We clean hospital rooms between patients with our own crews, and our technicians repair the machines. We want a self-driving UV-C disinfection robot for empty rooms.

1. Disinfect with 254 nm light, without making ozone, on all sides. Surfaces within 1 m of its path should be treated in one pass.
2. Run 2 hours per charge with the lamps lit, at a total draw of 1,550 W. Recharge within 6 hours through our standard C13 leads (230 V, 10 A).
3. Travel at 0.75 m/s, climb 1:12 ramps and cross 10 mm door sills.
4. At most 620 mm wide, 850 mm long, 2.0 m high and 135 kg. Turn round inside a 1.0 m circle.
5. Notice people and objects near the floor on every side, and stop before touching them. An emergency stop must be in reach from the front and from behind.
6. The lamps go out when anyone enters the room or its door opens, and also if a cable or sensor in that chain fails.
7. With a flat battery, one person can free it and move it by hand. The grip takes a 200 N pull.
8. It does not overturn when pushed sideways with 150 N at 1.5 m height.
9. One technician with hand tools changes a lamp without disturbing any sensor. Two change the battery on the ward corridor.
10. Outer surfaces survive daily wiping with disinfectant and their own stray UV-C. Wiping water stays away from live parts.
11. We need 400 a year.

The maker should be a general equipment builder that can cast, mould, machine, weld, form sheet and plastics, coat and wire, with the usual suppliers of rubber, castings, electronics and motion parts.

---

### What the rooms ask of it

I take 120 kg, or 1,177 N, as the working weight. A 1:12 ramp asks 98 N of push. On 150 mm wheels that is 3.7 N m each for two driven wheels. The hardest structural case is the whole weight on one wheel as it crosses a sill. For the tower it is the 150 N push at 1.5 m.

The lamps take most of the energy. Eight of 150 W, through ballasts at about 93% and an inverter at about 92%, draw 1,400 W. That leaves 150 W for controls, fans and travel.

### Light on every side

Eight upright ozone-free lamps stand on a 262 mm circle round a mirrored octagonal column, one flat behind each lamp. Four such lamps would halve the light and so double the time per room. If a third of the power leaves as UV-C, eight give 400 W. Spread over a cylinder of 1 m radius and 2 m height, that is about 32 W/m².

The column is 216 mm across its flats, which leaves 11.5 mm between mirror and glass. It is folded in two halves from 0.8 mm mirror-anodised aluminium, so nothing needs polishing. Sheet this thin should not carry the head, so a 100 mm square aluminium mast with 2.5 mm walls stands inside. The 150 N push puts 146 N m on its foot, about 4 MPa.

### Turning on the spot

Driving wheels at the tail with castors ahead would be simpler, but the nose would then swing more than 600 mm from the turning centre. I put the axle under the tower, 415 mm behind the nose and 335 mm ahead of the tail. The farthest corner sweeps a radius of 438 mm, so the circle is 876 mm.

Four castors carry the ends. Six wheels fixed to a stiff chassis would lose drive in a hollow and rock on a hump, so each driven wheel has its own swing arm and spring. At a 1:12 crest the floor rises 280 × 285 / 565 × 0.083 = 11.7 mm between the castors; the arm has 17 mm up and 14 mm down.

The spring has a rate of 3.66 N/mm and is fitted 65 mm short, so it pushes with 238 N. Its lever of 270 mm against the wheel's 200 mm makes that 321 N at the tyre, and the drive's own weight brings it to about 370 N.

### Torque, brake and wheel bearings

A 200 W motor gives 0.64 N m at 3,000 rpm. Through a 30:1 planetary gearbox at 90% that is 17 N m; the gearbox is rated 15 N m, with 30 N m peak. The ramp needs 3.7 N m. At 0.75 m/s the wheel turns at 95 rpm and the motor at 2,865 rpm.

At a 10 mm sill, two front castors of 75 mm carrying about 218 N need 202 N of push. That is 7.6 N m a wheel and a tyre friction of 0.27. The driven wheels then have to climb the edge themselves. It lies 37.4 mm ahead of their axle and so only 163 mm behind the arm's pivot, where each wheel bears 370 × 200 / 163 = 454 N. That needs 454 × 0.0374 = 17 N m a wheel, within the gearbox's peak, and, from a standstill, a friction of 37.4 / 65 = 0.58.

The spring-applied brake holds 0.32 × 30 = 9.6 N m a wheel. Both together stop the robot from 0.75 m/s in 0.13 m on the level, and in 0.21 m down a 1:12 ramp.

The wheel's middle stands 26 mm outside the outer of two 6004 bearings, which are 22 mm apart. With the whole robot on one wheel the outer bearing takes 1,177 × 48 / 22 = 2.6 kN, about half its static rating. The gearbox is there to turn the shaft, not to carry weight. The same load puts 100 N m into the arm's fork, or 1.2 kN on each of two acetal bushes 84.5 mm apart. With the upright force added, I estimate 1.5 kN on the worse one.

### A gap to see through

One scanner at the nose would be blind behind, where the tail swings in every turn. Two 275-degree safety scanners therefore stand at opposite corners. They look out through a 50 mm gap that runs right round the body between skirt and housing.

Besides the scanners, the black core and four aluminium posts of 15 × 40 mm stand in the gap. Below it lies a 4 mm steel tray, and above it a 4 mm 6061-T6 deck. Between the motor windows the tray is only 48 mm wide, so a 5 mm steel pan welded on top bridges the cut-outs. The charger lies in that pan.

### A battery that leaves by the tail

Two hours at 1,550 W need 3,100 Wh. A 51.2 V, 63 Ah lithium iron phosphate pack holds 3,226 Wh and weighs 33 kg. A flat pack in the gap would stand lower, but it could only leave with the deck off. The pack stands on the deck instead and slides aft on acetal runners, through a portal in the rear bulkhead. Drawn back 280 mm it still stands on them, with its top handles in the open. There a hook under its front end meets a catch on the deck.

### Shapes for 400 a year

Chassis, frame and brackets are laser-cut and folded, which needs no tools of their own. Shafts and bearing carriers are turned. The covers are large and simple, so they are thermoformed from ABS, 4 mm for the housing and 3 mm for the skirt, and then routed. This asks for walls that lean 3 degrees and for generous corners.

The head needs ribs and screw pads inside, which formed sheet cannot give. It is injection-moulded in ASA, both halves from one mould. Polyurethane paint keeps UV-C off the covers.

### Bought parts, wiring and what puts the lamps out

Gearmotors, drives, castors, scanners, battery, charger, inverter, ballasts, lamps and safety controller are bought. At a standstill, four motion sensors, a door radio receiver and the stop buttons must all agree before two lamp contactors in series close. While the robot drives, the motion sensors are muted and the scanners' fields take their place. A cut wire reads as a person in the room. The doors' senders are not in the model below.

Head cables run inside the mast. Motor leads have slack at the swing arms and pass the tray and deck through grommets.

### Building it and opening it again

Drives, deck and tower are built on the bench. Castors, drives, charger, scanners and posts go on the tray first, then the deck, the tower, the tail equipment with the battery, the cameras and the covers, and last the lamps and the head.

Covers sit on ball studs in rubber grommets, with a few screws. For a lamp, one half of the head and one cushion come off, or both halves for the two lamps at the head's seam; the lamp lifts 22 mm and leaves sideways. A T-handle behind the tail skirt frees both brakes and locks with a quarter turn.

### Check against the brief

1. **Light:** all-round by the ring of eight, and ozone-free by the choice of lamp. At 0.75 m/s one pass gives about 400 / 2 / (2 × 0.75) = 133 J/m². The dose needed is still to be asked of the buyer, and it sets the speed of the pass. The dose at 1 m in one pass is to be tested.
2. **Energy:** 3,226 / 1,550 = 2.08 h, but only with a new pack that is emptied fully. That leaves no reserve for ageing or for an early cut-off: once the pack has lost 4%, the 2 hours are missed. It must be larger, sized from its maker's ageing data, at about 0.5 kg and 4 minutes of charging per Ah, and its guides and portal must make room for it; the run time is then to be tested. Charging takes 63 / 14 = 4.5 h plus the final taper, and draws 4.1 A of the C13 lead's 10 A: met with this pack. The larger one is to be checked, as 6 hours at 14 A give at most 84 Ah, less the taper.
3. **Travel:** speed and ramp are met. The sill is to be tested, above all from a standstill on a wet floor, which may not give a friction of 0.58. If it slips there, the robot must back off and take a run at the sill, or get larger driving wheels. In reverse, traction unloads the tyres and I estimate that the castors alone ask for 0.41, so sills should be crossed nose first.
4. **Size:** 550 × 750 × 1,780 mm, or 554 mm wide over the screw heads at the side skirts' hems, about 120 kg, 876 mm circle: met as drawn. The larger pack, the wider chassis and any ballast must together stay within the 15 kg that are left.
5. **Stopping:** the stop button on the rear deck is met, at 0.66 m above the floor. The one on the nose is only 0.50 m up, where ISO 13850 asks for at least 0.6 m, so it stays open and must be raised by 0.12 m. The scanners look out about 190 mm above the floor. Anything lower is seen only ahead, by two depth cameras in the head, so low objects at the sides and tail are missed. Distance sensors low in all four skirts, as the nose's corners swing too, must stop the drives as the scanners do; their number and reach are to be worked out. Braking takes 0.13 m of a 0.4 m field, or 0.21 m down a ramp; the reaction time is to be tested. In a reverse stop the castors come close to lifting. Their loads in it, also on a ramp, are to be worked out for the wider chassis and the larger pack; if any lifts, softer drive springs must leave more weight on them.
6. **Lamps out:** provided for at a standstill. While the robot drives, it relies on the door senders and on the scanners' short fields, so without a sender on every door this is missed. A set of senders therefore comes with each robot, one for every door of the largest room. The crew sets the number of doors listed for the room on the remote stop, and the receiver keeps the lamps locked until as many report shut. It still rests on the crew to set that number rightly and to hang one sender on each door. Every interlock is to be tripped in test.
7. **Moving by hand:** the release is met; the push needed to turn the gearboxes backwards is to be tested. The grip's 200 N goes through a bonded bar into two M5 screws, 100 N each; the panel is to be tested.
8. **Sideways push: missed.** I estimate that it overturns at 133 to 146 N, depending on how the castors trail. It already leans about 2 degrees on its springs from 44 to 51 N. Independent springs keep the tyres loaded but resist leaning less. Castors and drives must all stand 30 mm farther out on each side, for about 133 + 1,177 × 0.03 / 1.5 = 157 N, to be proved by a push test with ballast in reserve. That makes it 614 mm wide, with a circle of at most 936 mm.
9. **Service:** missed in part for lamps. The cameras stay, but each half of the head carries two motion sensors, which must be unplugged and then tested again. The sensors must sit a little higher and each half be divided level below them, so that only the piece round the lamps' tops comes off. The battery needs the rear panel off with the five plugs of its fans and buttons, then three plugs pulled at the pack and two strap screws out. Drawn back 280 mm, the pack's centre is only 24 mm short of the runners' ends. At a friction of 0.3 it takes a 97 N pull to slide it, and with the rear handle 120 mm up that would tip it over the last 12 mm. The handle therefore sits 60 mm up, where the pull brings 5.8 N m against the weight's 7.8 N m. At 280 mm a steel hook under the pack's front end meets the catch on the deck, which halts the pack and holds that end down. Once both have the top handles, they push it 10 mm forward, lift it 10 to 20 mm and carry it out. The battery's part is met with this pack; the larger one must keep the low handle, the hook and the catch.
10. **Wiping:** a sponge gasket squeezed from 10 to 7 mm, seam seals and a folded roof over the inverter and lamp contactors are there to keep water out. Sealing, paint life and the life of the unpainted windows, sensor domes, buttons and filters are to be tested.
11. **Volume:** the processes suit 400 a year.

### What I do next

The model below has none of the changes still asked for under 2, 5 and 8, and for the lamps under 9.

1. Settle point 2 first, as the pack's weight enters points 4 and 8, and its size point 9.
2. Draw and test points 5 and 8, and test point 6 and the battery's catch.
3. Settle the lamps' part of 9 before the head's mould is ordered.
4. Release the robot only when all these changes are made and every test named above is passed.

design.py (build123d, millimetres) builds the pieces and their assembly, and ends with product, the parts list, where each made piece names the folder of its shop programs. Its other words: bodies: what moves as one, the first standing still; joins: how the copies of a body hold; joints: a tree, each at 0 in the pose drawn; stops: copies that meet at the end of a range; couples: gears, screws, belts and cables; rolls: how it runs on the floor; springs: their two ends; cables: drawn only; order: each copy with the way it comes from, and how far; show: about six seconds of the product at work; along: threaded on before the wire is fixed; yearly: how many are made in a year; spec: the ratings, loads, sizes and flows of such a product; drives: what moves each axis; unit: two parts of one bought reducer or screw; harnesses: wires and cables with their ends, holds and runs, cut to length. Part 1 of 4:

FILE: design.py
"""Self-driving UV-C disinfection robot: nose toward -y, its left toward +x, origin on the floor under the tower and the drive axle."""
import functools
import math

from build123d import *


# Skin. A plan is (half width, nose, tail, nose radius, tail radius, bow of the nose).
DRAFT, SEAM = 3, 1.5
SKIRT_PLAN, SKIRT_Z, SKIRT_TOP, SKIRT_EDGE, SKIRT_SEAM_Y = (275, 415, 335, 145, 65, 30), 40, 174, 14, 215
HOUSING_PLAN, HOUSING_Z, HOUSING_EDGE = (266, 409, 322, 165, 55, 45), 224, 12
CREST_Y, CREST_Z, CREST_R = 260, 630, 1250
COLLAR_Z, COLLAR_R, COLLAR_ANGLE, COLLAR_EDGE = 643, 160, 30, 10
STRIP_HALF, PANEL_HALF, PANEL_STEP_Y, PANEL_STEP_R = 73, 135, (170, 200), 28
GRIP_Y, GRIP_SIZE, GRIP_DEPTH = 267, (144, 30), 12
STOP_Y, BUTTON_X, BUTTON_HOLE = (-354, 205), 55, 22.5  # IEC 60947-5-1 hole for 22 mm buttons
SKIRT_WALL, HOUSING_WALL, HEAD_WALL = 3, 4, 3
KEEPER, KEEPER_AT, GLUE_LINE = (50, 20), (63, -250), 0.05  # two tabs under the front strip
DOUBLED = 2 * HOUSING_WALL + GLUE_LINE  # the housing's wall with a tab or bar of the same sheet bonded behind it
STRIP_RIB_X, STRIP_RIB_Z, STRIP_RIB_DEEP, STRIP_RIB_T = 33, (256, 630), 24, 6  # two ribs under the front strip
SEAL_WIDE, SEAL_T, SEAL_STEM, SEAL_SUNK, SEAL_Z = 16, 1.5, 2, 1.5, 232  # the T-section seal in the housing's seams
GASKET_LAP, GASKET_GRIP = 7, 0.5  # the collar's gasket: how far it reaches under the covers, and is stretched round column and lamps
SERVICE_X, SERVICE_Z, SERVICE_HOLE = 180, 278, 50  # isolator and mains inlet, in the shells' tails beside the rear panel
ISOLATOR_AT, INLET_AT = (SERVICE_X, SERVICE_Z), (-SERVICE_X, SERVICE_Z)
RELEASE_AT, HAND_SLOT = (-60, 90), (120, 60, 15)  # in the rear skirt: room for gloved fingers and for the release handle's quarter turn
ROUTER_R = 3.5  # inside corners of routed edges
HEAD_Z, HEAD_R, HEAD_HIGH, HEAD_CROWN_R, HEAD_SEAM, BROW = 1638, 153, 142, 950, 0.5, 21
BROW_SWELL = {0: 0.9, 13: 0.92, 26: 0.97, 38: 1, 50: 0.72, 62: 0.35, 75: 0.1, 90: 0, 100: 0}  # share of the brow, by degrees from straight ahead
RECESS = [(128, 50), (180, 33), (180, 104), (128, 83)]  # radius and height of the sensor recess
RECESS_ANGLE, RECESS_EDGE, WINDOW_SIZE, WINDOW_Z, BROW_WINDOW_R = 88, 3, (54, 13), 72, 153
LENSES, LENS_RING = [(-20, 8), (-5, 11), (10, 8), (20, 8)], (1, 0.4)  # place and diameter in each camera window; width and depth of their rings
DOME_ANGLE, DOME_Z, DOME_D, HEAD_SCREW_Y, HEAD_SCREW_Z = 53, 62, 21, 6, 64
LAMPS, LAMP_R, LAMP_D, GLASS_Z, CLIP_Z = 8, 131, 23, (695, 1625), 871
MIRROR_R, LAMP_NOTCH = 108, LAMP_D + 2 * SEAM  # to the column's flats; width of the collar's notches
MIRROR_LAP, LAP_SCREW_Y, LAP_SCREW_Z = 22, 33, (670, 1148, 1626)  # the column's two halves lap over each other
CORE_HALF, CORE_LONG, CORE_MID_Y, CORE_CORNER, CORE_SEAM = 208, 277, -11, 130, 55  # the black core in the scanner gap
SCANNER_AT, SCANNER_R = [(-207, -268, -45), (207, 246, 135)], 44
POST_Y, POST_SIZE, POST_EDGE = 120, (15, 40), 5
HEM_SCREW_Y, HEM_SCREW_Z = 130, 55  # in each side skirt
POSTS = [(i * (CORE_HALF + POST_SIZE[0] / 2), CORE_MID_Y + j * POST_Y) for i in (1, -1) for j in (1, -1)]

# Chassis: sizes
TRAY_Z, TRAY_T, TRAY_INSET = 122, 4, 10
TRAY_TOP = TRAY_Z + TRAY_T
TRAY_RIB, TRAY_RIBS = (270, 25, 6), [(120, 185), (89, -185), (-120, 185), (-89, -185)]
CASTORS = [(165, -305), (-165, -305), (206, 260), (-206, 260)]  # the rear pair swivels just inside the skirt
CASTOR_D, CASTOR_HIGH, CASTOR_TRAIL, CASTOR_HOLES, CASTOR_PLATE_T = 75, 110, 25, (75, 45), 3
BACKBONE, BACKBONE_END, BACKBONE_T = (262, 302, 60), 30, 5
CORE_T, CORE_TABS = 1.5, (-50, 90)
SCANNER_Z, SCANNER_BACK, SCANNER_PLUG_Z, SCANNER_HOLES, SCANNER_FOOT, SCANNER_BRACKET_T = 132, 40, 20, (80, 18), (76, 60), 3
FLOOR_LIGHTS, FLOOR_LIGHT_Z, LIGHT_BRACKET_T = [(232, 97, 0), (-232, 97, 180), (0, 237, 90)], 41, 2  # they shine out under the skirt
RELEASE_Y, RELEASE_D, RELEASE_PULL, RELEASE_STEM, RELEASE_BAR, RELEASE_BRACKET_T = 274, 10, 6, 46, (50, 10, 4), 4  # the brakes' hand release
STAY_WIDE, STAY_T, STAY_X, STAY_HOLES = 30, 4, 226, (234, 250)  # the skirts' stays
END_STAY_X = {"nose": 130, "tail": 140}  # at the tail each stands between a rib and a castor pad
MOTOR_WINDOW = (24, 20)  # the motors rise into the tray: inner end and half width
BLOCK, BLOCK_STUD = (22, 30, 20), 13  # bonded cover block: deep, wide, high; its ball stud from the wall
STUD_NECK, STUD_COLLAR, STUD_HOLE, GROMMET_LIP, COVER_LIFT = 6, 1.5, 12, 1.5, 14  # the 3 mm of rubber round a stud give 1.5 each way
BLOCK_GAP = STUD_COLLAR + GROMMET_LIP

# Drive: x from the middle outward, sizes
WHEEL_D, WHEEL_X, WHEEL_WIDE, TREAD = 150, 220, 40, 8
RIM_D, RIM_RIB, TREAD_KEY, TREAD_KEYS = WHEEL_D - 2 * TREAD, (138, 14), (8, 5), 12  # a rib and its pockets lock the tread to the hub
AXLE_Z = WHEEL_D / 2
ARM_X, ARM_T, BUFFER_Y, BUFFER_Z = 155, 10, -100, 70
PIVOT_Y, PIVOT_Z, SWING = -200, 54, (-4, 5)  # 14 mm down and 17 up; arms and forks stand 31 mm clear of the floor
PIVOT_D, CROSS_PIN_D, CROSS_PIN_X = 20, 8, 132
PIN_D, SLEEVE_D, SLEEVE_LONG, BUSH_D, BUSH_FLANGE, BUFFER_D = 16, 28, 76, 24, 2, 25
FORK_WIDE, FORK_T, FORK_EDGE, FORK_HOLES = 92.5, 6, 22, (26, 60)
GEARBOX_X, PILOT_D, GEARBOX_PCD, OUTPUT_D, RATIO = ARM_X - ARM_T / 2, 40, 52, 14, 30  # 60 mm planetary gearbox face
BEARING = (20, 42, 12)  # 6004-2RS C3: the fits take up half of its radial clearance
CARRIER_X, CARRIER_D, FLANGE_D, FLANGE_T, FLANGE_PCD, SPIGOT, CAP_PCD, CAP_T = ARM_X + ARM_T / 2, 58, 84, 10, 70, 4, 50, 2
BEARING_X, SPACER, COLLAR_D = 186, 10, 26
CAP_X = BEARING_X + 2 * BEARING[2] + SPACER
HUB_END, RIM_T, KEY, KEY_X, WASHER_T = 253, 6, (6, 16), 241, 3  # DIN 6885 key
SHAFT_X, SOCKET_DEEP = CARRIER_X - SPIGOT, 24
SPRING_Y, SPRING_D, SPRING_WIRE, SPRING_COILS, SPRING_FITTED, SPRING_FREE, SEAT_T = 70, 34, 3.2, 10, 73, 138, 2
SPRING_Z = TRAY_Z - SEAT_T - SPRING_FITTED

# Deck, frame and tower: sizes
DECK_Z, DECK_T, DECK_INSET = 226, 4, 7
DECK_TOP = DECK_Z + DECK_T
FRAME_X, FRAME_Y, FRAME_TOP, FRAME_T, FRAME_FLANGE, FRAME_BOLT_X = 150, 160, 520, 3, 25, 165
FRAME_GAP, DECK_HATCH = 2 * (FRAME_X - FRAME_T), (180, 270)
VENT, VENTS = (60, 8), [(i * 247, y) for i in (1, -1) for y in (-95, -25, 45)] + [(100 + 14 * k, -295) for k in range(7)]  # the air's way out
PORTAL_HALF, JAMB_HALF, JAMB_FOOT = 130, 238, (180, 275)  # the rear bulkhead: the battery passes between its jambs
ROOF_X, ROOF_Z, ROOF_FALL, ROOF_LIP, ROOF_RIB = (100, 218), 594, 7, 25, 22  # its top is folded into a drip roof over each corner bay
GRIP_SCREW, GRIP_BAR = (112, 603), (244, 18)  # x and z of the screws under the grip, and the bar that they go through
BATTERY, BATTERY_HANDLES = (252, 292, 250), 150
RUNNER_X, RUNNER_Y, RUNNER_HIGH, RUNNER_SCREWS, SLIDE_T, TAIL_LOOM_Y = 110, (-156, 314), 19, (-120, 90, 295), 12, 195
BATTERY_GUIDE, GUIDE_Z, GUIDE_SCREWS, TOP_GUIDE = (270, 20), 380, 244, (94, -15)  # 1 mm of play on each side of the battery, and above it
STRAP_WIDE, STRAP_T, STRAP_TOE, STRAP_SCREWS, STRAP_SCREW_Z = 40, 6, 24, 20, 533
STRAP_PAD, STRAP_PAD_Z, FOAM_T, FOAM_SQUEEZED = (36, 90, 3), 445, 10, 7
STRAP_Y = FRAME_Y + FRAME_T
BATTERY_Y, BATTERY_Z = STRAP_Y - FOAM_SQUEEZED - BATTERY[1] / 2, DECK_TOP + RUNNER_HIGH
HOOK, HOOK_T, HOOK_TOE = (80, 40, 16), 3, 10  # under the battery's front end: wide, long, deep
BATTERY_DRAWN, CATCH, CATCH_T, CATCH_Y = 280, (120, 11), 2, (160, 182)  # the catch on the deck halts the hook there: wide, high; riser and end of its feet
SERVICE_Y, INLET_Y, SERVICE_WIDE, SERVICE_FOOT, SERVICE_T, ISOLATOR_BOSS = 297, 306, 76, 17, 2, 40
INLET_CUT, INLET_HOLES, INLET_FLANGE = (27.5, 31.5), 36, 3  # IEC 60320 C14 with fuse drawer
FOOT_T, SOCKET_PLATE_T, LAMP_PLATE_T, FORMER_T, MIRROR_T, HEAD_BRACKET_T, SENSOR_BRACKET_T = 8, 5, 4, 8, 0.8, 1.5, 2
FOOT_TOP, SOCKET_PLATE_Z, HEAD_PLATE_Z = FRAME_TOP + FOOT_T, 627, 1658
HEAD_PLATE_TOP = HEAD_PLATE_Z + LAMP_PLATE_T
FORMER_Z = (SOCKET_PLATE_Z + SOCKET_PLATE_T, CLIP_Z, HEAD_PLATE_Z - FORMER_T)
MAST, MAST_WALL, MAST_PORTS, LEDGE_HEAD = 100, 2.5, 87, 7
PILLAR_D, PILLAR_PITCH, PEG_R, PEG_D, PEG_HEAD = 15, 127, 136, 6, 14
CUSHION_D, CUSHION_HIGH, CUSHION_LIP, CUSHION_SEAT, SOCKET_HOLES, SOCKET_HIGH = 28, 10, 2, 27.8, 40, 20
LAMP_Z, LAMP_TOP, LAMP_PIN = SOCKET_PLATE_Z + CUSHION_LIP, 1663, 7  # a lamp may be 3 longer or shorter: its upper cushion slides in the head plate
LAMP_LIFT = COLLAR_Z - LAMP_Z + LAMP_PIN + 1
CLIP_SEAT, CLIP_MOUTH, RIB_Y, LUG_X, LUG_STEP = 7, LAMP_D + 0.3, 144, 147.6, (111, 28)
CAMERA, CAMERA_HOLES, CAMERA_BACK = (68, 18, 14), 45, (23, 20)  # the cameras' backs, behind their windows
FAN_Z, FAN, FAN_HOLES, FAN_HIGH, FAN_OPENING = (335, 465), 120, 105, 25, 114  # standard 120 mm fans, in the rear panel
GUARD_T, FILTER_HIGH, FILTER_WALL, FILTER_BARB = 7, 11, 1.5, 0.5
LIGHT_STRIPS, STRIP_LONG, STRIP_LEAD = [(0, -335, 0), (0, 276, 180), (234, 0, 90), (-234, 0, 90)], 350, 90
MOTOR_WAYS, SCANNER_WAYS, LIGHT_WAYS = [(48, -178), (-48, -178)], [(122, -183), (-122, -183)], [(191, 120), (-191, 120), (0, 216)]
CHARGER_WAYS, GROMMET_HOLE, LEAD_HOLE = [(-145, 232), (-185, 220)], 25, 15
BUS_WAY, BALLAST_WAY = (0, 280), (-140, 547)  # x and z in the front and the rear bulkhead
STANDOFF, BOARD_T = 10, 1.6
BOARDS = {"Power board": (130, 90), "Control board": (170, 96), "Head board": (62, 44)}
RGB = "RED GREEN BLUE"
CONTROL_PINS = {"J1": "VIN GND", "J2": "CANH CANL GND LOGIC+", "J3": "PC+ GND", "J4": f"LED1+ {RGB}", "J5": "+24V GND LAMP DRIVE CLEAR SAFE START GND",
                "J6": f"LED1+ {RGB} " + f"LED2+ {RGB} " * 2 + "LINE+ FLOOR " * 3 + "FAN+ FAN " * 2,
                "J7": "SENSE+ LIT1 SENSE+ LIT2 SENSE+ LIT3 SENSE+ LIT4", "J9": "TXD RXD GND"}
HEAD_PINS = "PIR+ GND EMPTY1 EMPTY2 EMPTY3 EMPTY4 TEST1 TEST2"
SENSOR_PINS = [f"PIR+ EMPTY{n} GND TEST{2 - n % 2}" for n in (1, 2, 3, 4)]

# Fits and small features: sizes
PIN_PLAY, PIN_HEAD, PIN_GROOVE, PIN_LONG = 0.08, (19.5, 2), (12, 1.35, FORK_WIDE + 0.3), 98  # groove for a DIN 6799 clip
SLEEVE_PLAY, PIVOT_PLAY, PILOT_PLAY, PIVOT_LONG = 0.1, 0.1, 0.04, 100
SHAFT_PIN_Z = CROSS_PIN_X - ARM_X
SLEEVE_PIN_Z = SHAFT_PIN_Z + SLEEVE_LONG / 2
BUSH_SEAT, BUSH_BORE = BUSH_D + 0.1, PIVOT_D + 0.1  # pressing it in closes the bore to the shaft's nominal size
SHAFT_STEPS = [x - SHAFT_X for x in (BEARING_X, CAP_X + 2, HUB_END - 1)]  # ends of collar, bearing seat and hub seat
SEAT_D, HUB_SEAT_D, SPACER_BORE, CARRIER_BORE = 20.01, 19.98, 20.2, 35  # k6 under the bearings
RING_SEAT_D, OUTER_SPACER_D = 41.99, 41.8  # K7 round the bearings
KEY_FLOOR, KEYWAY_TO, OUTPUT_KEY, END_THREAD, HEAD_POCKET = 6.5, 12.8, (5, 22), 19, (10, 6)
TONGUE, GUIDE, BUFFER_LONG = 24, (26, 16), 79
MAST_THREAD, CLIP_BORE, CUSHION_BORE, CUSHION_GRIP, PANE_T, STANDOFF_HOLE = 20, 5.8, 17, LAMP_D - 0.6, 4, {3: 4.2, 4: 7.1}
PEG_HIGH, PEG_TIP, COVER_PLAY = COLLAR_Z - HOUSING_WALL - FORMER_Z[0], 7, 1.2  # play of the covers' pegs and screws in their holes
CLINCH = {3: (4.2, 6.3, 1.5), 4: (5.4, 7.9, 2), 5: (6.4, 8.7, 2), 6: (8.7, 11, 4)}  # self-clinching nuts: hole, body, height
TOOTHED = {3: (3.2, 6, 0.4), 5: (5.3, 10, 0.6), 8: (8.4, 15, 0.8)}  # DIN 6797 lock washers: bore, outside, thickness
UNIT_THREAD, UNIT_FOOT, TERMINAL_T, SCANNER_PLUGS, INLET_DEEP, BUTTON_DEEP, DOME_DEEP = 9, 3, 1, 22, 16, 36, 16
MOTOR_LEAD, ENCODER_LEAD, ENCODER_LEADS, FAN_SOCKET = (36, 0, -85), (28, 0, -128), 12, (-38, 13, -60)
TAPPING_PILOT = 2.2
BRAKE_PIVOT, BRAKE_LEVER, SHEATH_STOP_Z, RELEASE_DEEP = (-34, 0, -115), 30, -101, 40
LAMP_PINS = [(i * 3.95, j * 3.2) for i in (1, -1) for j in (1, -1)]  # G10q

UP, DOWN = (Align.CENTER, Align.CENTER, Align.MIN), (Align.CENTER, Align.CENTER, Align.MAX)
CLEAR = {3: 3.4, 4: 4.5, 5: 5.5, 6: 6.6, 8: 9}
PITCH = {3: 0.5, 4: 0.7, 5: 0.8, 6: 1, 8: 1.25, 10: 1.5, 22: 1}
SIDES = (1, -1)


def tan(degrees):
    return math.tan(math.radians(degrees))


def polar(r, degrees):
    return r * math.cos(math.radians(degrees)), r * math.sin(math.radians(degrees))


def grid(dx, dy, x=0, y=0):
    """The corners of a hole pattern."""
    return [(x + i * dx / 2, y + j * dy / 2) for i in SIDES[:1 + bool(dx)] for j in SIDES[:1 + bool(dy)]]


def block(x0, x1, y0, y1, z0, z1):
    return Solid.make_box(abs(x1 - x0), abs(y1 - y0), abs(z1 - z0), Plane((min(x0, x1), min(y0, y1), min(z0, z1))))


def rod(d, start, way, length):
    return Solid.make_cylinder(d / 2, length, Plane(start, z_dir=way))


def outline(points, radius=0):
    """A polygon with rounded corners; a point's third number is its own radius."""
    with BuildSketch(mode=Mode.PRIVATE) as sketch:
        Polygon(*[p[:2] for p in points], align=None)
        for p in points:
            if r := p[2] if len(p) > 2 else radius:
                fillet(sketch.vertices().sort_by_distance(p[:2])[0], r)
    return sketch.sketch


def rounded(width, height, radius):
    return outline([(width / 2, height / 2), (-width / 2, height / 2), (-width / 2, -height / 2), (width / 2, -height / 2)], radius)


def octagon(flat_r, radius):
    return outline([polar(flat_r / math.cos(math.pi / 8), 22.5 + 45 * k) for k in range(8)], radius)


def folded(points, thickness, radius=None):
    """The section of a folded sheet: points run along one face, and the metal lies to their left."""
    radius, points = radius or thickness, [Vector(p) for p in points]
    normals = [Vector(0, 0, 1).cross(b - a).normalized() for a, b in zip(points, points[1:])]
    near, far = [], []
    for p, m, n in zip(points, normals[:1] + normals, normals + normals[-1:]):
        turn, q = m.cross(n).Z, p + (m + n) * (thickness / (1 + m.dot(n)))
        radii = (0, 0) if abs(turn) < 1e-6 else (radius + thickness, radius)[::1 if turn > 0 else -1]
        near.append((p.X, p.Y, radii[0]))
        far.append((q.X, q.Y, radii[1]))
    return outline(near + far[::-1])


def channel(width, height, thickness):
    return folded([(-width / 2, height), (-width / 2, 0), (width / 2, 0), (width / 2, height)], thickness)


def turned(*points):
    """Half the section of a turned piece, from (diameter, z) or (diameter, z, chamfer)."""
    with BuildSketch(mode=Mode.PRIVATE) as sketch:
        Polygon(*[(p[0] / 2, p[1]) for p in points], align=None)
        for p in points:
            if len(p) > 2:
                chamfer(sketch.vertices().sort_by_distance((p[0] / 2, p[1]))[0], p[2])
    return Plane.XZ * sketch.sketch


def hexagon(flats):
    return outline([polar(flats / math.sqrt(3), 60 * k) for k in range(6)])


# ---------------------------------------------------------------- skin

def plan(sizes, inset=0.0):
    half, nose, tail, nose_r, tail_r, bow = sizes
    with BuildSketch() as sketch:
        with BuildLine():
            ThreePointArc((-half, bow - nose), (0, -nose), (half, bow - nose))
            Polyline((half, bow - nose), (half, tail), (-half, tail), (-half, bow - nose))
        make_face()
        fillet([v for v in sketch.vertices() if v.Y < 0], nose_r)
        fillet([v for v in sketch.vertices() if v.Y > 0], tail_r)
        offset(amount=-inset)
    return sketch.sketch


def on_deck(x, y):
    """A place on the housing's arched top, z along its normal."""
    slope = math.asin((CREST_Y - y) / CREST_R)
    return Location((x, y, CREST_Z - CREST_R * (1 - math.cos(slope))), (math.degrees(slope), 0, 0))


def on_tail(x, z):
    """A place on the housing's rear wall, z along its normal."""
    return Pos(x, HOUSING_PLAN[2] - (z - HOUSING_Z) * tan(DRAFT), z) * Rot(DRAFT - 90, 0, 0)


def collar_spots(*angles):
    """Between the lamps, on both sides of the lamp at each angle."""
    return [polar(PEG_R, angle + s * 180 / LAMPS) for angle in angles for s in SIDES]


COLLAR_SCREWS = {"Left shell": collar_spots(0), "Right shell": collar_spots(180), "Rear panel": collar_spots(90)}  # the rear pair
PEGS = collar_spots(270)  # under the front strip
GRIP_SCREWS = [on_tail(s * GRIP_SCREW[0], GRIP_SCREW[1]) for s in SIDES]
GUARDS = [on_tail(0, z) for z in FAN_Z]


@functools.cache
def housing_body(inset):
    """The white housing as one solid, inset from its skin; it runs 10 past the trim line."""
    foot = 500
    top_r = COLLAR_R - inset * tan(45 - COLLAR_ANGLE / 2)
    with BuildPart() as grip:
        extrude(Plane((0, GRIP_Y, CREST_Z - GRIP_DEPTH - inset)) * rounded(GRIP_SIZE[0] - 8 + 1.5 * inset, GRIP_SIZE[1] - 8 + 1.5 * inset, 6 + 0.75 * inset),
                30, taper=-15)
        fillet(grip.edges().group_by(Axis.Z)[0], 3 + inset)
    with BuildPart() as body:
        extrude(Plane.XY.offset(HOUSING_Z - 10) * plan(HOUSING_PLAN, inset - 10 * tan(DRAFT)), 450, taper=DRAFT)
        with Locations((0, CREST_Y, CREST_Z - CREST_R)):
            Cylinder(CREST_R - inset, 700, rotation=(0, 90, 0), mode=Mode.INTERSECT)
        fillet(body.faces().sort_by(Axis.Z)[-1].edges(), HOUSING_EDGE - inset)
        collar = outline([(0, foot), (top_r + (COLLAR_Z - inset - foot) * tan(COLLAR_ANGLE), foot), (top_r, COLLAR_Z - inset, COLLAR_EDGE - inset),
                          (0, COLLAR_Z - inset)])
        revolve(Plane.YZ * collar, Axis.Z)
        fillet([e for e in body.edges(Select.NEW) if e.geom_type == GeomType.BSPLINE], 5 + inset)
        add(grip.part, mode=Mode.SUBTRACT)
        fillet(body.edges(Select.NEW), 7.5 - inset)
    return body.part


def panel_line(gap):
    """The rear panel seen from above, grown by gap."""
    (y0, y1), r = PANEL_STEP_Y, PANEL_STEP_R
    side = [(STRIP_HALF, 0), (STRIP_HALF, y0, r), (PANEL_HALF, y1, r), (PANEL_HALF, 400)]
    with BuildSketch() as sketch:
        add(outline(side + [(-p[0], *p[1:]) for p in side[::-1]]))
        offset(amount=gap, kind=Kind.INTERSECTION)
    return sketch.sketch


def collar_openings():
    """Round the column. Each lamp stands in a notch, so that its cover comes off past it."""
    with BuildSketch() as sketch:
        add(octagon(MIRROR_R + SEAM, ROUTER_R))
        for angle in (0, 90):
            SlotCenterToCenter(2 * LAMP_R, LAMP_NOTCH, rotation=angle)
    return sketch.sketch


@functools.cache
def housing_skin():
    with BuildPart() as skin:
        add(housing_body(0))
        add(housing_body(HOUSING_WALL), mode=Mode.SUBTRACT)
        extrude(Plane.XY.offset(COLLAR_Z) * collar_openings(), 10, both=True, mode=Mode.SUBTRACT)
        with Locations(*[(*p, COLLAR_Z) for points in COLLAR_SCREWS.values() for p in points]):
            Hole((4 + COVER_PLAY) / 2, 10)
    return skin.part


def seam_notches():
    """The notches of the four slanting lamps, which open into the seams."""
    x, y = polar(LAMP_R, 360 / LAMPS)
    with BuildSketch() as sketch, Locations((0, y), (0, -y)):
        SlotCenterToCenter(2 * x, LAMP_NOTCH)
    return sketch.sketch


@functools.cache
def make_left_shell():
    with BuildPart() as shell:
        add(housing_skin())
        add(block(STRIP_HALF + SEAM / 2, 300, -500, 500, HOUSING_Z, 700), mode=Mode.INTERSECT)
        extrude(panel_line(SEAM / 2), 700, mode=Mode.SUBTRACT)
        extrude(Plane.XY.offset(COLLAR_Z) * seam_notches(), 10, both=True, mode=Mode.SUBTRACT)
        add(rod(SERVICE_HOLE, (SERVICE_X, SERVICE_Y, SERVICE_Z), (0, 1, 0), 40), mode=Mode.SUBTRACT)
    return shell.part


def mirrored(piece):
    with BuildPart() as other:
        mirror(piece, Plane.YZ)
    return other.part


def make_right_shell():
    return mirrored(make_left_shell())


def make_front_strip():
    half = STRIP_HALF - SEAM / 2
    with BuildPart() as strip:
        add(housing_skin())
        add(block(-half, half, -500, 0, HOUSING_Z, 700), mode=Mode.INTERSECT)
        with Locations(on_deck(0, STOP_Y[0])):
            Cylinder(BUTTON_HOLE / 2, 20, mode=Mode.SUBTRACT)
    return strip.part


def make_strip_keeper():
    """Its end lies under a screwed side shell, which so holds the front strip down on the collar's gasket."""
    with BuildPart() as keeper:
        extrude(rounded(*KEEPER, 2), HOUSING_WALL)
    return keeper.part


KEEPERS = [on_deck(s * KEEPER_AT[0], KEEPER_AT[1]) * Pos(0, 0, -DOUBLED) for s in SIDES]


def make_strip_rib():
    """Seen from the side. Bonded on edge under nose, top and cone, two of them carry a blow on the stop button to the strip's studs and pegs."""
    (half, nose, *_, bow), (foot, top), x, inset = HOUSING_PLAN, STRIP_RIB_Z, STRIP_RIB_X + STRIP_RIB_T / 2, HOUSING_WALL + GLUE_LINE

    def wall(z, deep=0):
        return -nose + x * x * bow / (half ** 2 + bow ** 2) + (z - HOUSING_Z) * tan(DRAFT) + inset + deep, z

    def cone(z, deep=0):
        r = COLLAR_R - inset * tan(45 - COLLAR_ANGLE / 2) + (COLLAR_Z - inset - z) * tan(COLLAR_ANGLE)
        return deep - math.sqrt(r * r - x * x), z

    def under_top(y):
        return tuple((on_deck(0, y) * Pos(0, 0, -inset - STRIP_RIB_DEEP)).position)[1:]

    with BuildPart() as rib:
        with BuildSketch() as side:
            Polygon(wall(top), wall(foot), (0, foot), (0, top), align=None)
            with Locations((CREST_Y, CREST_Z - CREST_R)):
                Circle(CREST_R - inset, mode=Mode.INTERSECT)
            fillet(side.vertices().sort_by(Axis.X)[1], HOUSING_EDGE)
            Polygon(cone(top), cone(FRAME_TOP), (0, FRAME_TOP), (0, top), align=None)
            add(outline([wall(foot - 1, STRIP_RIB_DEEP - 6), (1, foot - 1), (1, top + 1), cone(top + 1, 6), (*under_top(-212), 40), (*under_top(-380), 30)]),
                mode=Mode.SUBTRACT)
        extrude(amount=STRIP_RIB_T / 2, both=True)
    return rib.part


def seam_seal(line, y0, y1):
    """A length of T-section as it lies in a seam on the left: the stem is nipped between two covers, and the flange laps under both."""
    with BuildPart() as seal:
        for wide, outer, inner in ((SEAL_STEM, SEAL_SUNK, HOUSING_WALL + SEAL_T / 2), (SEAL_WIDE, HOUSING_WALL, HOUSING_WALL + SEAL_T)):
            with BuildPart(mode=Mode.PRIVATE) as layer:
                with BuildSketch(Plane.XY.offset(SEAL_Z)):
                    add(line(wide / 2))
                    add(line(-wide / 2), mode=Mode.SUBTRACT)
                    Polygon((0, y0), (200, y0), (200, y1), (0, y1), align=None, mode=Mode.INTERSECT)
                extrude(amount=COLLAR_Z)
                add(housing_body(outer), mode=Mode.INTERSECT)
                add(housing_body(inner), mode=Mode.SUBTRACT)
            add(layer.part)
    return seal.part


NOTCH_Y = polar(LAMP_R, 360 / LAMPS)[1] + LAMP_NOTCH / 2  # where the seams leave the collar's notches


@functools.cache
def make_left_front_seal():
    with BuildPart() as seal:
        add(seam_seal(lambda gap: rounded(2 * (STRIP_HALF + gap), 1000, 0), -450, -NOTCH_Y))
        add(KEEPERS[0] * make_strip_keeper(), mode=Mode.SUBTRACT)  # the flange is snipped away at the keeper
    return seal.part


@functools.cache
def make_left_rear_seal():
    return seam_seal(panel_line, NOTCH_Y, 350)


def make_right_front_seal():
    return mirrored(make_left_front_seal())


def make_right_rear_seal():
    return mirrored(make_left_rear_seal())


def gasket_rim():
    """Corners and their radii: a band round the column, with a lobe round each notch of the collar."""
    band, lobe, slant = MIRROR_R + SEAM + GASKET_LAP, LAMP_NOTCH / 2 + GASKET_LAP, polar(LAMP_R, 360 / LAMPS)[0]
    corner, tip, r = band * tan(22.5), LAMP_R + lobe, lobe - 1
    quarter = [(tip, lobe, r), (band, lobe, 5), (band, corner, 5), (band + corner - slant + lobe, slant - lobe, 2), (slant + lobe, slant - lobe, lobe - 5),
               (slant + lobe, slant + lobe, r), (band + corner - slant - lobe, slant + lobe, 5), (corner, band, 5), (lobe, band, 5), (lobe, tip, r)]
    half = quarter + [(-x, y, r) for x, y, r in quarter[::-1]]
    return half + [(-x, -y, r) for x, y, r in half]


GASKET_COLUMN = [(*polar((MIRROR_R - GASKET_GRIP) / math.cos(math.pi / 8), 22.5 + 45 * k), 2) for k in range(8)]
GASKET_HOLES = (CUSHION_D - 2 * GASKET_GRIP, [polar(LAMP_R, 360 / LAMPS * k) for k in range(LAMPS)])


def make_collar_gasket():
    """Closed-cell silicone sponge. It grips the column and each lamp's cushion, and the covers squeeze its rim by 30% onto the socket plate."""
    with BuildPart() as gasket:
        with BuildSketch():
            add(outline(gasket_rim()))
            add([outline(GASKET_COLUMN), holes(GASKET_HOLES)], mode=Mode.SUBTRACT)
        extrude(amount=FOAM_T)
    return gasket.part


def make_grip_bar():
    """Bonded behind the rear panel, it leads the pull of the grip to the two screws."""
    with BuildPart() as bar:
        extrude(rounded(*GRIP_BAR, 3), HOUSING_WALL)
        extrude(holes((5 + COVER_PLAY, grid(2 * GRIP_SCREW[0], 0))), HOUSING_WALL, mode=Mode.SUBTRACT)
    return bar.part


def make_rear_panel():
    with BuildPart() as panel:
        add(housing_skin())
        extrude(Plane.XY.offset(HOUSING_Z) * panel_line(-SEAM / 2), 500, mode=Mode.INTERSECT)
        with Locations(*[on_deck(x, STOP_Y[1]) for x in (-BUTTON_X, 0, BUTTON_X)]):
            Cylinder(BUTTON_HOLE / 2, 20, mode=Mode.SUBTRACT)
        extrude(Plane.XZ * holes((FAN_OPENING, [(0, z) for z in FAN_Z])), -400, mode=Mode.SUBTRACT)
        with BuildSketch(*[Plane(p) for p in GUARDS]):
            add(holes((CLEAR[4], grid(FAN_HOLES, FAN_HOLES))))
        extrude(amount=10, both=True, mode=Mode.SUBTRACT)
        with Locations(*GRIP_SCREWS):
            Hole((5 + COVER_PLAY) / 2, 10)
    return panel.part


@functools.cache
def skirt_body(inset):
    with BuildPart() as body:
        extrude(Plane.XY.offset(SKIRT_Z - 10) * plan(SKIRT_PLAN, inset - 10 * tan(DRAFT)), SKIRT_TOP - SKIRT_Z + 10 - inset, taper=DRAFT)
        fillet(body.faces().sort_by(Axis.Z)[-1].edges(), SKIRT_EDGE - inset)
    return body.part


def skirt_opening():
    """The shoulder's inner edge: round the core, the posts and the scanners."""
    with BuildSketch() as sketch:
        with Locations((0, CORE_MID_Y)):
            RectangleRounded(2 * (CORE_HALF + SEAM), 2 * (CORE_LONG + SEAM), ROUTER_R)
        with Locations(*POSTS):
            RectangleRounded(POST_SIZE[0] + 2 * SEAM + 1, POST_SIZE[1] + 2 * SEAM + 1, ROUTER_R)
        with Locations(*[at[:2] for at in SCANNER_AT]):
            Circle(SCANNER_R + SEAM)
    return sketch.sketch


def skirt_panel(x0, x1, y0, y1):
    with BuildPart() as panel:
        add(skirt_body(0))
        add(skirt_body(SKIRT_WALL), mode=Mode.SUBTRACT)
        extrude(skirt_opening(), 200, mode=Mode.SUBTRACT)
        add(block(x0, x1, y0, y1, SKIRT_Z, 200), mode=Mode.INTERSECT)
    return panel.part


def make_front_skirt():
    return skirt_panel(-300, 300, -500, -SKIRT_SEAM_Y - SEAM)


def make_rear_skirt():
    with BuildPart() as skirt:
        add(skirt_panel(-300, 300, SKIRT_SEAM_Y + SEAM, 400))
        with BuildSketch(Plane.XZ), Locations(RELEASE_AT):
            RectangleRounded(*HAND_SLOT)
        extrude(amount=-400, mode=Mode.SUBTRACT)
    return skirt.part


def side_skirt(side):
    with BuildPart() as skirt:
        add(skirt_panel(0, side * 300, SEAM - SKIRT_SEAM_Y, SKIRT_SEAM_Y - SEAM))
        with Locations(*seats("hem")):
            Hole((5 + COVER_PLAY) / 2, 10)
    return skirt.part


def make_left_skirt():
    return side_skirt(1)


def make_right_skirt():
    return side_skirt(-1)


def head_section(z, r, brow, crown):
    """Half the head's outline at one height: a ring of radius r that swells into the brow, and arches down toward it by the crown."""
    angles, points = sorted({s * a for a in BROW_SWELL for s in SIDES}), []
    for angle in angles:
        x, y = polar(r + BROW * brow * BROW_SWELL[abs(angle)], angle - 90)
        points.append(Vector(x, y, z + crown * (y * tan(1) - (r > 15) * y * y / (2 * HEAD_CROWN_R))))
    return Wire([Edge.make_spline(points, parameters=[float(a) for a in angles]), Edge.make_line(points[-1], points[0])])


def eased(rows):
    """Rows with their corners cut, so that the creases between them are blended."""
    return [rows[0], *[tuple(u + (v - u) * f for u, v in zip(a, b)) for a, b in zip(rows, rows[1:]) for f in (0.25, 0.75)], rows[-1]]


@functools.cache
def head_body(inset):
    """The front half of the head as one solid, inset from its skin, z = 0 at its foot; it runs past foot and seam."""
    r, top, i = HEAD_R - inset, HEAD_HIGH - inset, inset / HEAD_WALL
    ring = [(-30, r + 1, 0, 0), (20, r - 0.5, 0, 0), (55, r - 1.5, 0, 0), (70, r - 2, 0, 0), (79 + i, r - 2, 0, 0)]
    brow = [(85 + i, r - 2, 0.25, 0), (97 + i, r - 3, 0.8, 0), (102 + i, r - 3, 1, 0), (109, r - 3, 0.95, 0.1), (top - 18, r - 3, 0.8, 0.6)]
    cap = [(top - 9, r - 3, 0.7, 0.9), (top - 3, r - 6, 0.65, 1), (top - 1, r - 13, 0.6, 1), (top - 0.5, r - 26, 0.5, 1), (top, r - 55, 0.3, 1),
           (top, r - 100, 0, 1), (top, 12 - i, 0, 1)]
    with BuildPart() as recess:
        with BuildSketch(Plane.XZ.rotated((0, 0, -90 - RECESS_ANGLE / 2 - 1.2 * i))):
            Polygon(*RECESS, align=None)
            if inset:
                offset(amount=inset, kind=Kind.INTERSECTION)
        revolve(axis=Axis.Z, revolution_arc=RECESS_ANGLE + 2.4 * i)
        fillet([e for e in recess.edges() if min(math.hypot(v.X, v.Y) for v in e.vertices()) < HEAD_R], 6 + inset)
    with BuildPart() as body:
        add(Solid.make_loft([head_section(*row) for row in eased(ring + brow + cap)]))
        add(recess.part, mode=Mode.SUBTRACT)
        if not inset:
            fillet(body.edges(Select.NEW), RECESS_EDGE)
    return body.part


def brow_window():
    """The plane of the window in the recess's ceiling, z pointing out and down."""
    (r1, z1), (r0, z0) = RECESS[2:]
    return Plane((0, -BROW_WINDOW_R, z0 + (z1 - z0) * (BROW_WINDOW_R - r0) / (r1 - r0)), x_dir=(1, 0, 0), z_dir=(0, z0 - z1, r0 - r1))


def front_window():
    return Plane((0, -RECESS[0][0], WINDOW_Z), x_dir=(1, 0, 0), z_dir=(0, -1, 0))


def dome_place(side):
    way = polar(1, side * DOME_ANGLE - 90)
    return Plane((*polar(HEAD_R - 2, side * DOME_ANGLE - 90), DOME_Z), x_dir=(0, 0, 1), z_dir=way).location


def head_ribs():
    """Two ribs that take the rim of the head plate between them, and a pad behind each screw"""
    with BuildPart() as ribs:
        for z, way in ((HEAD_PLATE_Z - HEAD_Z - 0.1, -1), (HEAD_PLATE_Z - HEAD_Z + LAMP_PLATE_T + 0.1, 1)):
            extrude(Plane.YZ * outline([(-HEAD_R, z - 0.05 * way), (-RIB_Y, z + 0.1 * way), (-RIB_Y, z + 1.7 * way), (-HEAD_R, z + 1.85 * way)]), 70, both=True)
        Cylinder(HEAD_R - 2, 100, mode=Mode.INTERSECT)
        for s in SIDES:
            extrude(Plane.XY.offset(HEAD_SCREW_Z) * outline([(s * (LUG_X - 0.05), -18), (s * HEAD_R, -18), (s * HEAD_R, 2), (s * (LUG_X + 0.15), 2)]), 8,
                    both=True)
    return ribs.part


@functools.cache
def head_moulding():
    """Both halves of the head come from one mould."""
    with BuildPart() as half:
        add(head_body(0))
        add(block(-200, 200, -200, -HEAD_SEAM / 2, 0, 200), mode=Mode.INTERSECT)
        add(head_body(HEAD_WALL).cut(head_ribs()), mode=Mode.SUBTRACT)
    return half.part


@functools.cache
def make_head_rear():
    with BuildPart() as half:
        add(head_moulding())  # its recess gets no windows
        with Locations(*[dome_place(s) for s in SIDES]):
            Cylinder(DOME_D / 2, 12, mode=Mode.SUBTRACT)
        add(rod(CLEAR[3], (-200, -HEAD_SCREW_Y, HEAD_SCREW_Z), (1, 0, 0), 400), mode=Mode.SUBTRACT)
    return half.part


def make_head_front():
    with BuildPart() as half:
        add(make_head_rear())
        for window in (front_window(), brow_window()):
            with BuildSketch(window.offset(3)):
                SlotOverall(*WINDOW_SIZE)
            extrude(amount=-11, mode=Mode.SUBTRACT)
    return half.part


# ---------------------------------------------------------------- where things sit

FLIP = Rot(180, 0, 0)
TURNS = [Rot(0, 0, 0), Rot(0, 0, 180)]
HEAD = Pos(0, 0, HEAD_Z)


def axle(side, x, y=0, z=AXLE_Z):
    """A place on a drive's cross axis: z outward, x forward."""
    return Plane((side * x, y, z), x_dir=(0, -1, 0), z_dir=(side, 0, 0)).location


def on_front(x=0, z=0):
    return Plane((x, -FRAME_Y - FRAME_T, z), x_dir=(1, 0, 0), z_dir=(0, -1, 0)).location


def on_rear(x=0, z=0):
    return TURNS[1] * on_front(-x, z)


def on_side(y=0, z=0, x=FRAME_X):
    return Plane((x, y, z), x_dir=(0, 1, 0), z_dir=(1, 0, 0)).location


def on_service(x, z, y=SERVICE_Y):
    return Plane((x, y, z), x_dir=(1, 0, 0), z_dir=(0, -1, 0)).location


def on_wall(sizes, foot, wall, z, which, along):
    """A cover block's place inside a skirt or shell, x toward the wall, with its glue line."""
    (half, nose, tail, _, _, bow), inset = sizes, wall + (z - foot) * tan(DRAFT) + 0.05
    if which == "nose":
        r = (half ** 2 + bow ** 2) / (2 * bow)
        return Pos(0, r - nose, z) * Rot(0, 0, math.degrees(math.asin(along / r)) - 90) * Pos(r - inset - BLOCK[1] ** 2 / (8 * r), 0, 0)
    return {"left": Pos(half - inset, along, z), "right": Pos(inset - half, along, z) * TURNS[1], "tail": Pos(along, tail - inset, z) * Rot(0, 0, 90)}[which]


def radial(r, z):
    """A place at each lamp's angle, x outward."""
    return [Rot(0, 0, 360 / LAMPS * k) * Pos(r, 0, z) for k in range(LAMPS)]


def above(points, z, place=Location()):
    return [place * Pos(x, y, z) for x, y in points]


def below(points, z, place=Location()):
    return [place * Pos(x, y, z) * FLIP for x, y in points]


def circle_of(pcd, first, count=4):
    return [polar(pcd / 2, first + 360 / count * k) for k in range(count)]


SKIRT_BLOCKS = {"Front skirt": [("nose", -95), ("nose", 95), ("left", -240)], "Rear skirt": [("tail", -190), ("tail", 0), ("tail", 190)],
                "Left skirt": [("left", -180), ("left", 180)], "Right skirt": [("right", -180), ("right", 180)]}
HOUSING_BLOCKS = {"Left shell": [("nose", 100), ("left", -150), ("left", 150), ("left", 250)],
                  "Right shell": [("nose", -100), ("right", -150), ("right", 150), ("right", 250)],
                  "Front strip": [("nose", -40), ("nose", 40)], "Rear panel": [("tail", -70), ("tail", 70)]}
BLOCKS = {**{cover: [on_wall(SKIRT_PLAN, SKIRT_Z, SKIRT_WALL, TRAY_TOP + BLOCK_GAP, *b) for b in blocks] for cover, blocks in SKIRT_BLOCKS.items()},
          **{cover: [on_wall(HOUSING_PLAN, HOUSING_Z, HOUSING_WALL, DECK_TOP + BLOCK_GAP, *b) for b in blocks] for cover, blocks in HOUSING_BLOCKS.items()}}
CORES = [Pos(0, CORE_MID_Y, TRAY_TOP) * turn for turn in TURNS]
SCANNERS = [Pos(x, y, SCANNER_Z) * Rot(0, 0, angle) for x, y, angle in SCANNER_AT]
FORKS = [Pos(s * ARM_X, (PIVOT_Y + BUFFER_Y) / 2, TRAY_Z) for s in SIDES]
PINS = [axle(s, ARM_X + FORK_WIDE / 2, BUFFER_Y, BUFFER_Z) * FLIP for s in SIDES]
BUSHES = [axle(s, ARM_X, PIVOT_Y, PIVOT_Z) * end * Pos(0, 0, FORK_WIDE / 2 - FORK_T - BUSH_FLANGE) for s in SIDES for end in (FLIP, Location())]
CROSS_PINS = [Pos(s * CROSS_PIN_X, PIVOT_Y, PIVOT_Z) * Rot(90, 0, 0) for s in SIDES]
SIDE_STAYS = [Pos(0, s * HEM_SCREW_Y) * turn for turn in TURNS for s in SIDES]
STAYS = SIDE_STAYS + [on_wall(SKIRT_PLAN, 0, 0, 0, wall, s * x) * Pos(-SKIRT_PLAN[0], 0) for wall, x in END_STAY_X.items() for s in SIDES]
HEM_SCREW = Pos(SKIRT_PLAN[0] - (HEM_SCREW_Z - SKIRT_Z) * tan(DRAFT), 0, HEM_SCREW_Z) * Rot(0, 90 - DRAFT, 0)  # seen from its stay
TOP_GUIDES = [Plane((s * TOP_GUIDE[0], TOP_GUIDE[1], FRAME_TOP), x_dir=(0, 1, 0), z_dir=(-1, 0, 0)).location for s in SIDES]
LIGHT_BRACKETS = [Pos(x, y, FLOOR_LIGHT_Z) * Rot(0, 0, angle) for x, y, angle in FLOOR_LIGHTS]
RELEASE_BRACKET = Pos(RELEASE_AT[0], RELEASE_Y, RELEASE_AT[1]) * Rot(0, 0, 90)
RELEASE, HANGERS = RELEASE_BRACKET * on_side(x=0), [*LIGHT_BRACKETS, RELEASE_BRACKET]
BATTERY_PLACE, ISOLATOR, INLET = Pos(0, BATTERY_Y, BATTERY_Z), on_service(*ISOLATOR_AT), on_service(*INLET_AT, INLET_Y)
STRIPS = [Pos(x, y, DECK_Z) * Rot(0, 0, angle) for x, y, angle in LIGHT_STRIPS]
STRIP_WAYS = [tuple((p * Pos(STRIP_LEAD, 0, 0)).position)[:2] for p in STRIPS]
FAN_PLACES = [p * Pos(0, 0, -HOUSING_WALL) * FLIP for p in GUARDS]
STOPS, BUTTONS = [on_deck(0, y) for y in STOP_Y], [on_deck(s * BUTTON_X, STOP_Y[1]) for s in SIDES]
WINDOWS = [HEAD * front_window().location, HEAD * brow_window().location]
CAMERAS = [p * Pos(0, 0, -back) for p, back in zip(WINDOWS, CAMERA_BACK)]
CAMERA_PORT = on_side(0, 5, CAMERA[0] / 2)
DOMES = [HEAD * turn * dome_place(s) for turn in TURNS for s in SIDES]
EARTHS = {"Tray": ("STUD M5x12", [(150, -215)], TRAY_Z, TRAY_TOP), "Deck": ("STUD M5x12", [(-220, 258), (165, -183), (192, -120)], DECK_Z, DECK_TOP),
          "Foot plate": ("STUD M5x16", [(160, -95), (0, -85)], FRAME_TOP, FOOT_TOP),
          "Socket plate": ("STUD M5x12", [(0, -85)], FORMER_Z[0], SOCKET_PLATE_Z)}  # stud, spots, the faces of its head and its nut; the coat is masked there
HEAD_BRACKET_HOLES = grid(40, 176) + grid(176, 0)
HOOK_HOLES, CATCH_HOLES = grid(56, 0, 0, -118), grid(82, 0, 0, 175)  # seen from the battery, and from the deck
BOARD_PLACES = {"Power board": on_front(165, 465) * Pos(0, 0, STANDOFF - FRAME_T), "Control board": on_front(-120, 462) * Pos(0, 0, STANDOFF - FRAME_T),
                "Head board": Pos(0, 42, HEAD_PLATE_Z + STANDOFF)}
BOARD_HOLES = {name: grid(w - 10, h - 10) + (grid(0, h - 10) if w > 150 else []) for name, (w, h) in BOARDS.items()}

# Plugs: width, thickness and depth of their sockets. Screw terminals take ferrules.
PLUGS = {"SB50": (36, 16.5, 15), "XT60": (16, 8.5, 8), "ferrule": (20, 8, 10), "pluggable 5.08 2": (10.5, 15.5, 8), "pluggable 5.08 3": (16, 15.5, 8),
         "RJ45": (14, 13.5, 13),
         "USB-A": (13, 6, 12), "USB-C": (9, 3.5, 6.5), "M12 8": (12, 12, 9), "M12 4": (12, 12, 9),
         "D-sub 9": (19, 10.5, 6), "JST PH 4": (10, 5, 4.5), **{f"JST XH {n}": (2.5 * n + 2.5, 6, 5) for n in (2, 4)},
         **{f"Mini-Fit 2x{n}": (4.2 * n + 1.6, 10, 9) for n in (1, 3, 4)}, **{f"Micro-Fit 2x{n}": (max(3 * n + 1.5, 7.5), 7.5, 6) for n in (1, 2, 3, 4, 6, 8)}}

# Boxed electrical units: size, M4 pattern of the feet, cooling fins, places, and ports as (face, along it, from the base or up the front, plug).
UNITS = {
    "Motor drive": ((80, 70, 36), (70, 0), 0, [on_front(x, 335) for x, _ in MOTOR_WAYS],
                    {"in": ("+y", 22, 20, "pluggable 5.08 2"), "out": ("+y", -22, 20, "pluggable 5.08 2"), "motor": ("-y", 0, 7, "Mini-Fit 2x3"),
                     "encoder": ("-y", 0, 27, "Micro-Fit 2x4"), "safety": ("+z", 0, 22, "Micro-Fit 2x2"),
                     "can in": ("+z", -20, 0, "Micro-Fit 2x2"), "can out": ("+z", 20, 0, "Micro-Fit 2x2")}),
    "Drive contactor": ((56, 70, 55), (0, 82), 0, [on_front(135, 330)],
                        {"in": ("+y", 14, 42, "ferrule"), "out": ("+y", -14, 42, "ferrule"), "coil": ("+y", -10, 10, "Micro-Fit 2x2"),
                         "precharge": ("+y", 14, 14, "ferrule"), "shunt": ("+z", 10, 5, "ferrule")}),
    "Shunt regulator": ((90, 50, 35), (102, 0), 0, [Pos(148, -235, DECK_TOP)], {"in": ("+z", 15, -12, "pluggable 5.08 2")}),
    "Door receiver": ((60, 45, 30), (0, 57), 0, [Pos(-185, -285, DECK_TOP)], {"out": ("+z", -10, 10, "Micro-Fit 2x2")}),
    "Converter": ((62, 80, 35), (0, 70), 0, [on_front(42, 470)], {"in": ("+z", 16, -25, "Mini-Fit 2x1"), "out": ("+z", -16, -25, "Micro-Fit 2x1")}),
    "Safety controller": ((90, 90, 48), (80, 0), 0, [on_front(-160, 325)],
                          {"link": ("+y", 12, 36, "Micro-Fit 2x4"), "stop": ("+z", 0, -10, "Micro-Fit 2x2"), "drives": ("+y", 28, 10, "Micro-Fit 2x6"),
                           "rear": ("-y", -30, 22, "Micro-Fit 2x8"), "motion": ("+z", 28, 28, "Micro-Fit 2x4"), "charger": ("-y", 12, 36, "Micro-Fit 2x1"),
                           "scanner 1": ("-y", 33, 17, "Micro-Fit 2x4"), "scanner 2": ("+x", -35, 41, "Micro-Fit 2x4"),
                           "speed 1": ("+z", 24, 8, "Micro-Fit 2x3"), "speed 2": ("+z", 24, -12, "Micro-Fit 2x3"), "door": ("+z", -26, -14, "Micro-Fit 2x2")}),
    "Inverter": ((100, 245, 120), (84, 225), 5, [on_rear(182, 457.5)], {"in": ("-y", -14, 28, "ferrule"), "out": ("+x", 92, 24, "pluggable 5.08 3")}),
    "Lamp contactor": ((45, 56, 55), (0, 68), 0, [on_rear(-195, 520), on_rear(-195, 414)],
                       {"in": ("+y", 0, 40, "ferrule"), "out": ("-y", 0, 40, "ferrule"), "coil": ("+z", 8, 0, "Micro-Fit 2x2")}),
    "Terminal block": ((24, 36, 52), (0, 48), 0, [on_rear(-142, 445)],
                       {"in": ("-y", 0, 40, "ferrule"), "left": ("+y", 0, 38, "ferrule"), "right": ("+y", 0, 20, "ferrule")}),
    "Ballast": ((90, 190, 48), (0, 202), 5, [turn * on_side(y, 375) for turn in TURNS for y in (65, -65)],
                {"a": ("+y", 32, 37, "pluggable 5.08 3"), "b": ("+y", -32, 37, "pluggable 5.08 3"), "lamps": ("+y", 0, 37, "Mini-Fit 2x4"),
                 "lit": ("+z", -22, 87, "Micro-Fit 2x1")}),
    "Charger": ((160, 230, 66), (130, 242), 8, [Pos(0, 0, TRAY_TOP + BACKBONE_T)],
                {"in": ("+y", -45, 46, "pluggable 5.08 3"), "out": ("+y", 40, 46, "XT60"), "inhibit": ("-y", -45, 50, "Micro-Fit 2x1")}),
    "Computer": ((170, 90, 55), (182, 0), 0, [Pos(-35, -320, DECK_TOP)],
                 {"lan 1": ("+y", -72, 42, "RJ45"), "lan 2": ("+y", 65, 42, "RJ45"), "in": ("+z", -57, 30, "Mini-Fit 2x1"), "usb 1": ("+z", 50, 30, "USB-A"),
                  "usb 2": ("+z", 72, 30, "USB-A"), "com": ("+z", -15, 30, "D-sub 9")}),
    "Isolator": ((64, 76, 50), (50, 50), 0, [ISOLATOR],
                 {"in": ("+z", -16, -4, "ferrule"), "inverter": ("+z", 16, 8, "ferrule"), "feed": ("+z", 18, -26, "ferrule")}),
}
BATTERY_PORTS = {"power": ("+y", 75, 24, "SB50"), "charge": ("+y", -55, 24, "XT60"), "can": ("+y", -95, 24, "Micro-Fit 2x2")}
SPARE_PORTS = {"Mains blank": [("Ballast", "b", 2), ("Ballast", "a", 3)], "Bus blank": [("Motor drive", "out", 2)]}  # the ends of the daisy chains are plugged


def port_place(size, face, along, depth):
    """A socket's mouth on a boxed unit: z out of it, x along its row of pins."""
    sign = int(face[0] + "1")
    at, row, out = {"x": ((sign * size[0] / 2, along, depth), (0, 1, 0), (sign, 0, 0)), "y": ((along, sign * size[1] / 2, depth), (1, 0, 0), (0, sign, 0)),
                    "z": ((along, depth, size[2]), (1, 0, 0), (0, 0, 1))}[face[1]]
    return Plane(at, x_dir=row, z_dir=out).location


def socket_of(unit, name, n):
    size, _, _, places, ports = UNITS.get(unit) or (BATTERY, 0, 0, [BATTERY_PLACE], BATTERY_PORTS)
    return places[n - 1] * port_place(size, *ports[name][:3]), ports[name][3]


def feet(*units):
    return [spot for unit in units for place in UNITS[unit][3] for spot in above(grid(*UNITS[unit][1]), 0, place)]


# Each of these units is screwed on from its own side, into clinch nuts, and comes off alone.
FEET = {"front units": feet("Motor drive", "Drive contactor", "Converter", "Safety controller"),
        "rear units": feet("Inverter", "Lamp contactor", "Terminal block"),
        "left ballasts": feet("Ballast")[:4], "right ballasts": feet("Ballast")[4:],
        "deck units": feet("Computer", "Shunt regulator", "Door receiver")}


# Cable ties, each through a pair of holes: the plate, the middle of the bundle and its direction.
X, Y, Z = (1, 0, 0), (0, 1, 0), (0, 0, 1)
TIES = {"corner lights": ("Deck", (-220, 138, 235), Y), "side stops": ("Deck", (-197, 85, 235), Y),
        "side lights": ("Deck", (196, 162, 234), (0.5, -0.9, 0)), "feed 1": ("Deck", (222, 170, 238), Y), "feed 2": ("Deck", (217, 72, 238), Y),
        "feed 3": ("Deck", (217, -10, 238), Y),
        "feed 4": ("Deck", (217, -92, 238), Y), "feed 5": ("Front bulkhead", (208, -171, 305), Z),
        "left motor": ("Front bulkhead", (48, -170, 254), Z), "right motor": ("Front bulkhead", (-48, -170, 254), Z),
        "coil 1": ("Front bulkhead", (-85, -168, 398), X), "coil 2": ("Front bulkhead", (15, -168, 398), X),
        "nose 1": ("Front bulkhead", (-102, -167, 322), Z), "nose 2": ("Deck", (-50, -215, 234), X), "nose 3": ("Deck", (25, -215, 234), X),
        "nose 4": ("Deck", (65, -268, 234), Y), "speed tie": ("Deck", (-20, -250, 234), X),
        "lights 1": ("Front bulkhead", (-222, -169, 320), Z), "lights 2": ("Deck", (-220, -100, 235), Y), "lights 3": ("Deck", (-220, 40, 235), Y),
        "lights 4": ("Deck", (-165, TAIL_LOOM_Y, 235), X), "lights 5": ("Deck", (-60, TAIL_LOOM_Y, 234), X), "lights 6": ("Deck", (40, TAIL_LOOM_Y, 234), X),
        "lights 7": ("Deck", (132, TAIL_LOOM_Y, 234), X),
        "stops 1": ("Deck", (-198, -85, 235), Y), "stops 2": ("Deck", (-194, 25, 235), Y), "stops 3": ("Rear bulkhead", (-224, 168, 325), Z),
        "stops 4": ("Rear bulkhead", (-224, 168, 467), Z),
        "bus 1": ("Front bulkhead", (-85, -157, 286), X), "bus 2": ("Deck", (-130, -80, 233), Y), "bus 3": ("Deck", (-130, 95, 233), Y),
        **{f"scanner {k}": ("Backbone", (138, y, 160), Y) for k, y in enumerate((100, 0, -100), 1)},
        **{f"mains {k}": ("Rear bulkhead", (x, y, 562), X) for k, (x, y) in enumerate(((45, 168), (-80, 168), (-40, 155), (100, 155)), 1)},
        "watch 1": ("Foot plate", (-112, -100, FOOT_TOP + 3), Y), "watch 2": ("Foot plate", (10, -143, FOOT_TOP + 3), X),
        "watch 3": ("Foot plate", (112, -100, FOOT_TOP + 3), Y), "left watch": ("Foot plate", (138, -22, FOOT_TOP + 3), X),
        "right watch": ("Foot plate", (-138, 22, FOOT_TOP + 3), X), "mast tie": ("Foot plate", (-10, -105, FRAME_TOP - 6), Y),
        "head 1": ("Front bulkhead", (-10, -169, 452), Z), "head 2": ("Head plate", (0, -40, HEAD_PLATE_TOP + 6), Y),
        **{f"lamp lead {k}": ("Foot plate", (s * 80, s * 102, FOOT_TOP + 5), (-0.9, 0.4, 0)) for k, s in zip((3, 7), SIDES)},
        "bond 1": ("Side frame", (153, -132, 320), Z), "bond 2": ("Side frame", (153, -132, 445), Z)}


def tie_spots(plate, place=Location()):
    """The pairs of tie holes in a plate that lies in the x-y plane of place."""
    plane = Plane(place)
    return [tuple(plane.to_local_coords(Vector(at) + plane.z_dir.cross(Vector(along)) * 7 * s))[:2] for on, at, along in TIES.values() if on == plate
            for s in SIDES]


FRAME_BOLTS = [(s * FRAME_BOLT_X, y) for s in SIDES for y in (-120, 0, 120)]
BULKHEAD_BOLTS = [(s * FRAME_BOLT_X, z) for s in SIDES for z in (262, 395, 495)]
POST_SCREWS = [p for x, y in POSTS for p in grid(0, 22, x, y)]
HANGER_HOLES, OUTWARD = grid(0, 18, 14), Rot(0, 90, 0)

# Standard parts by their job: what they are, and where each sits (z points out of the work).
FASTENERS = {
    "castors": ("ISO4762 M8x14", [s for x, y in CASTORS for s in below(grid(*CASTOR_HOLES, x, y), CASTOR_HIGH - CASTOR_PLATE_T)]),
    **{("fork", n): ("ISO7380 M6x10", above(grid(*FORK_HOLES), TRAY_T, p)) for n, p in enumerate(FORKS, 1)},
    "spring guides": ("ISO7380 M5x16", above(grid(2 * ARM_X, 0, 0, SPRING_Y), TRAY_TOP)),
    "hangers": ("ISO7380 M4x8", [s for p in HANGERS for s in above(HANGER_HOLES, TRAY_TOP - p.position.Z, p)]),
    "release nut": ("ISO4035 M10", [RELEASE * Pos(0, 0, -RELEASE_BRACKET_T) * FLIP]),
    "charger": ("ISO7380 M4x12", [p * Pos(0, 0, UNIT_FOOT) for p in feet("Charger")]),
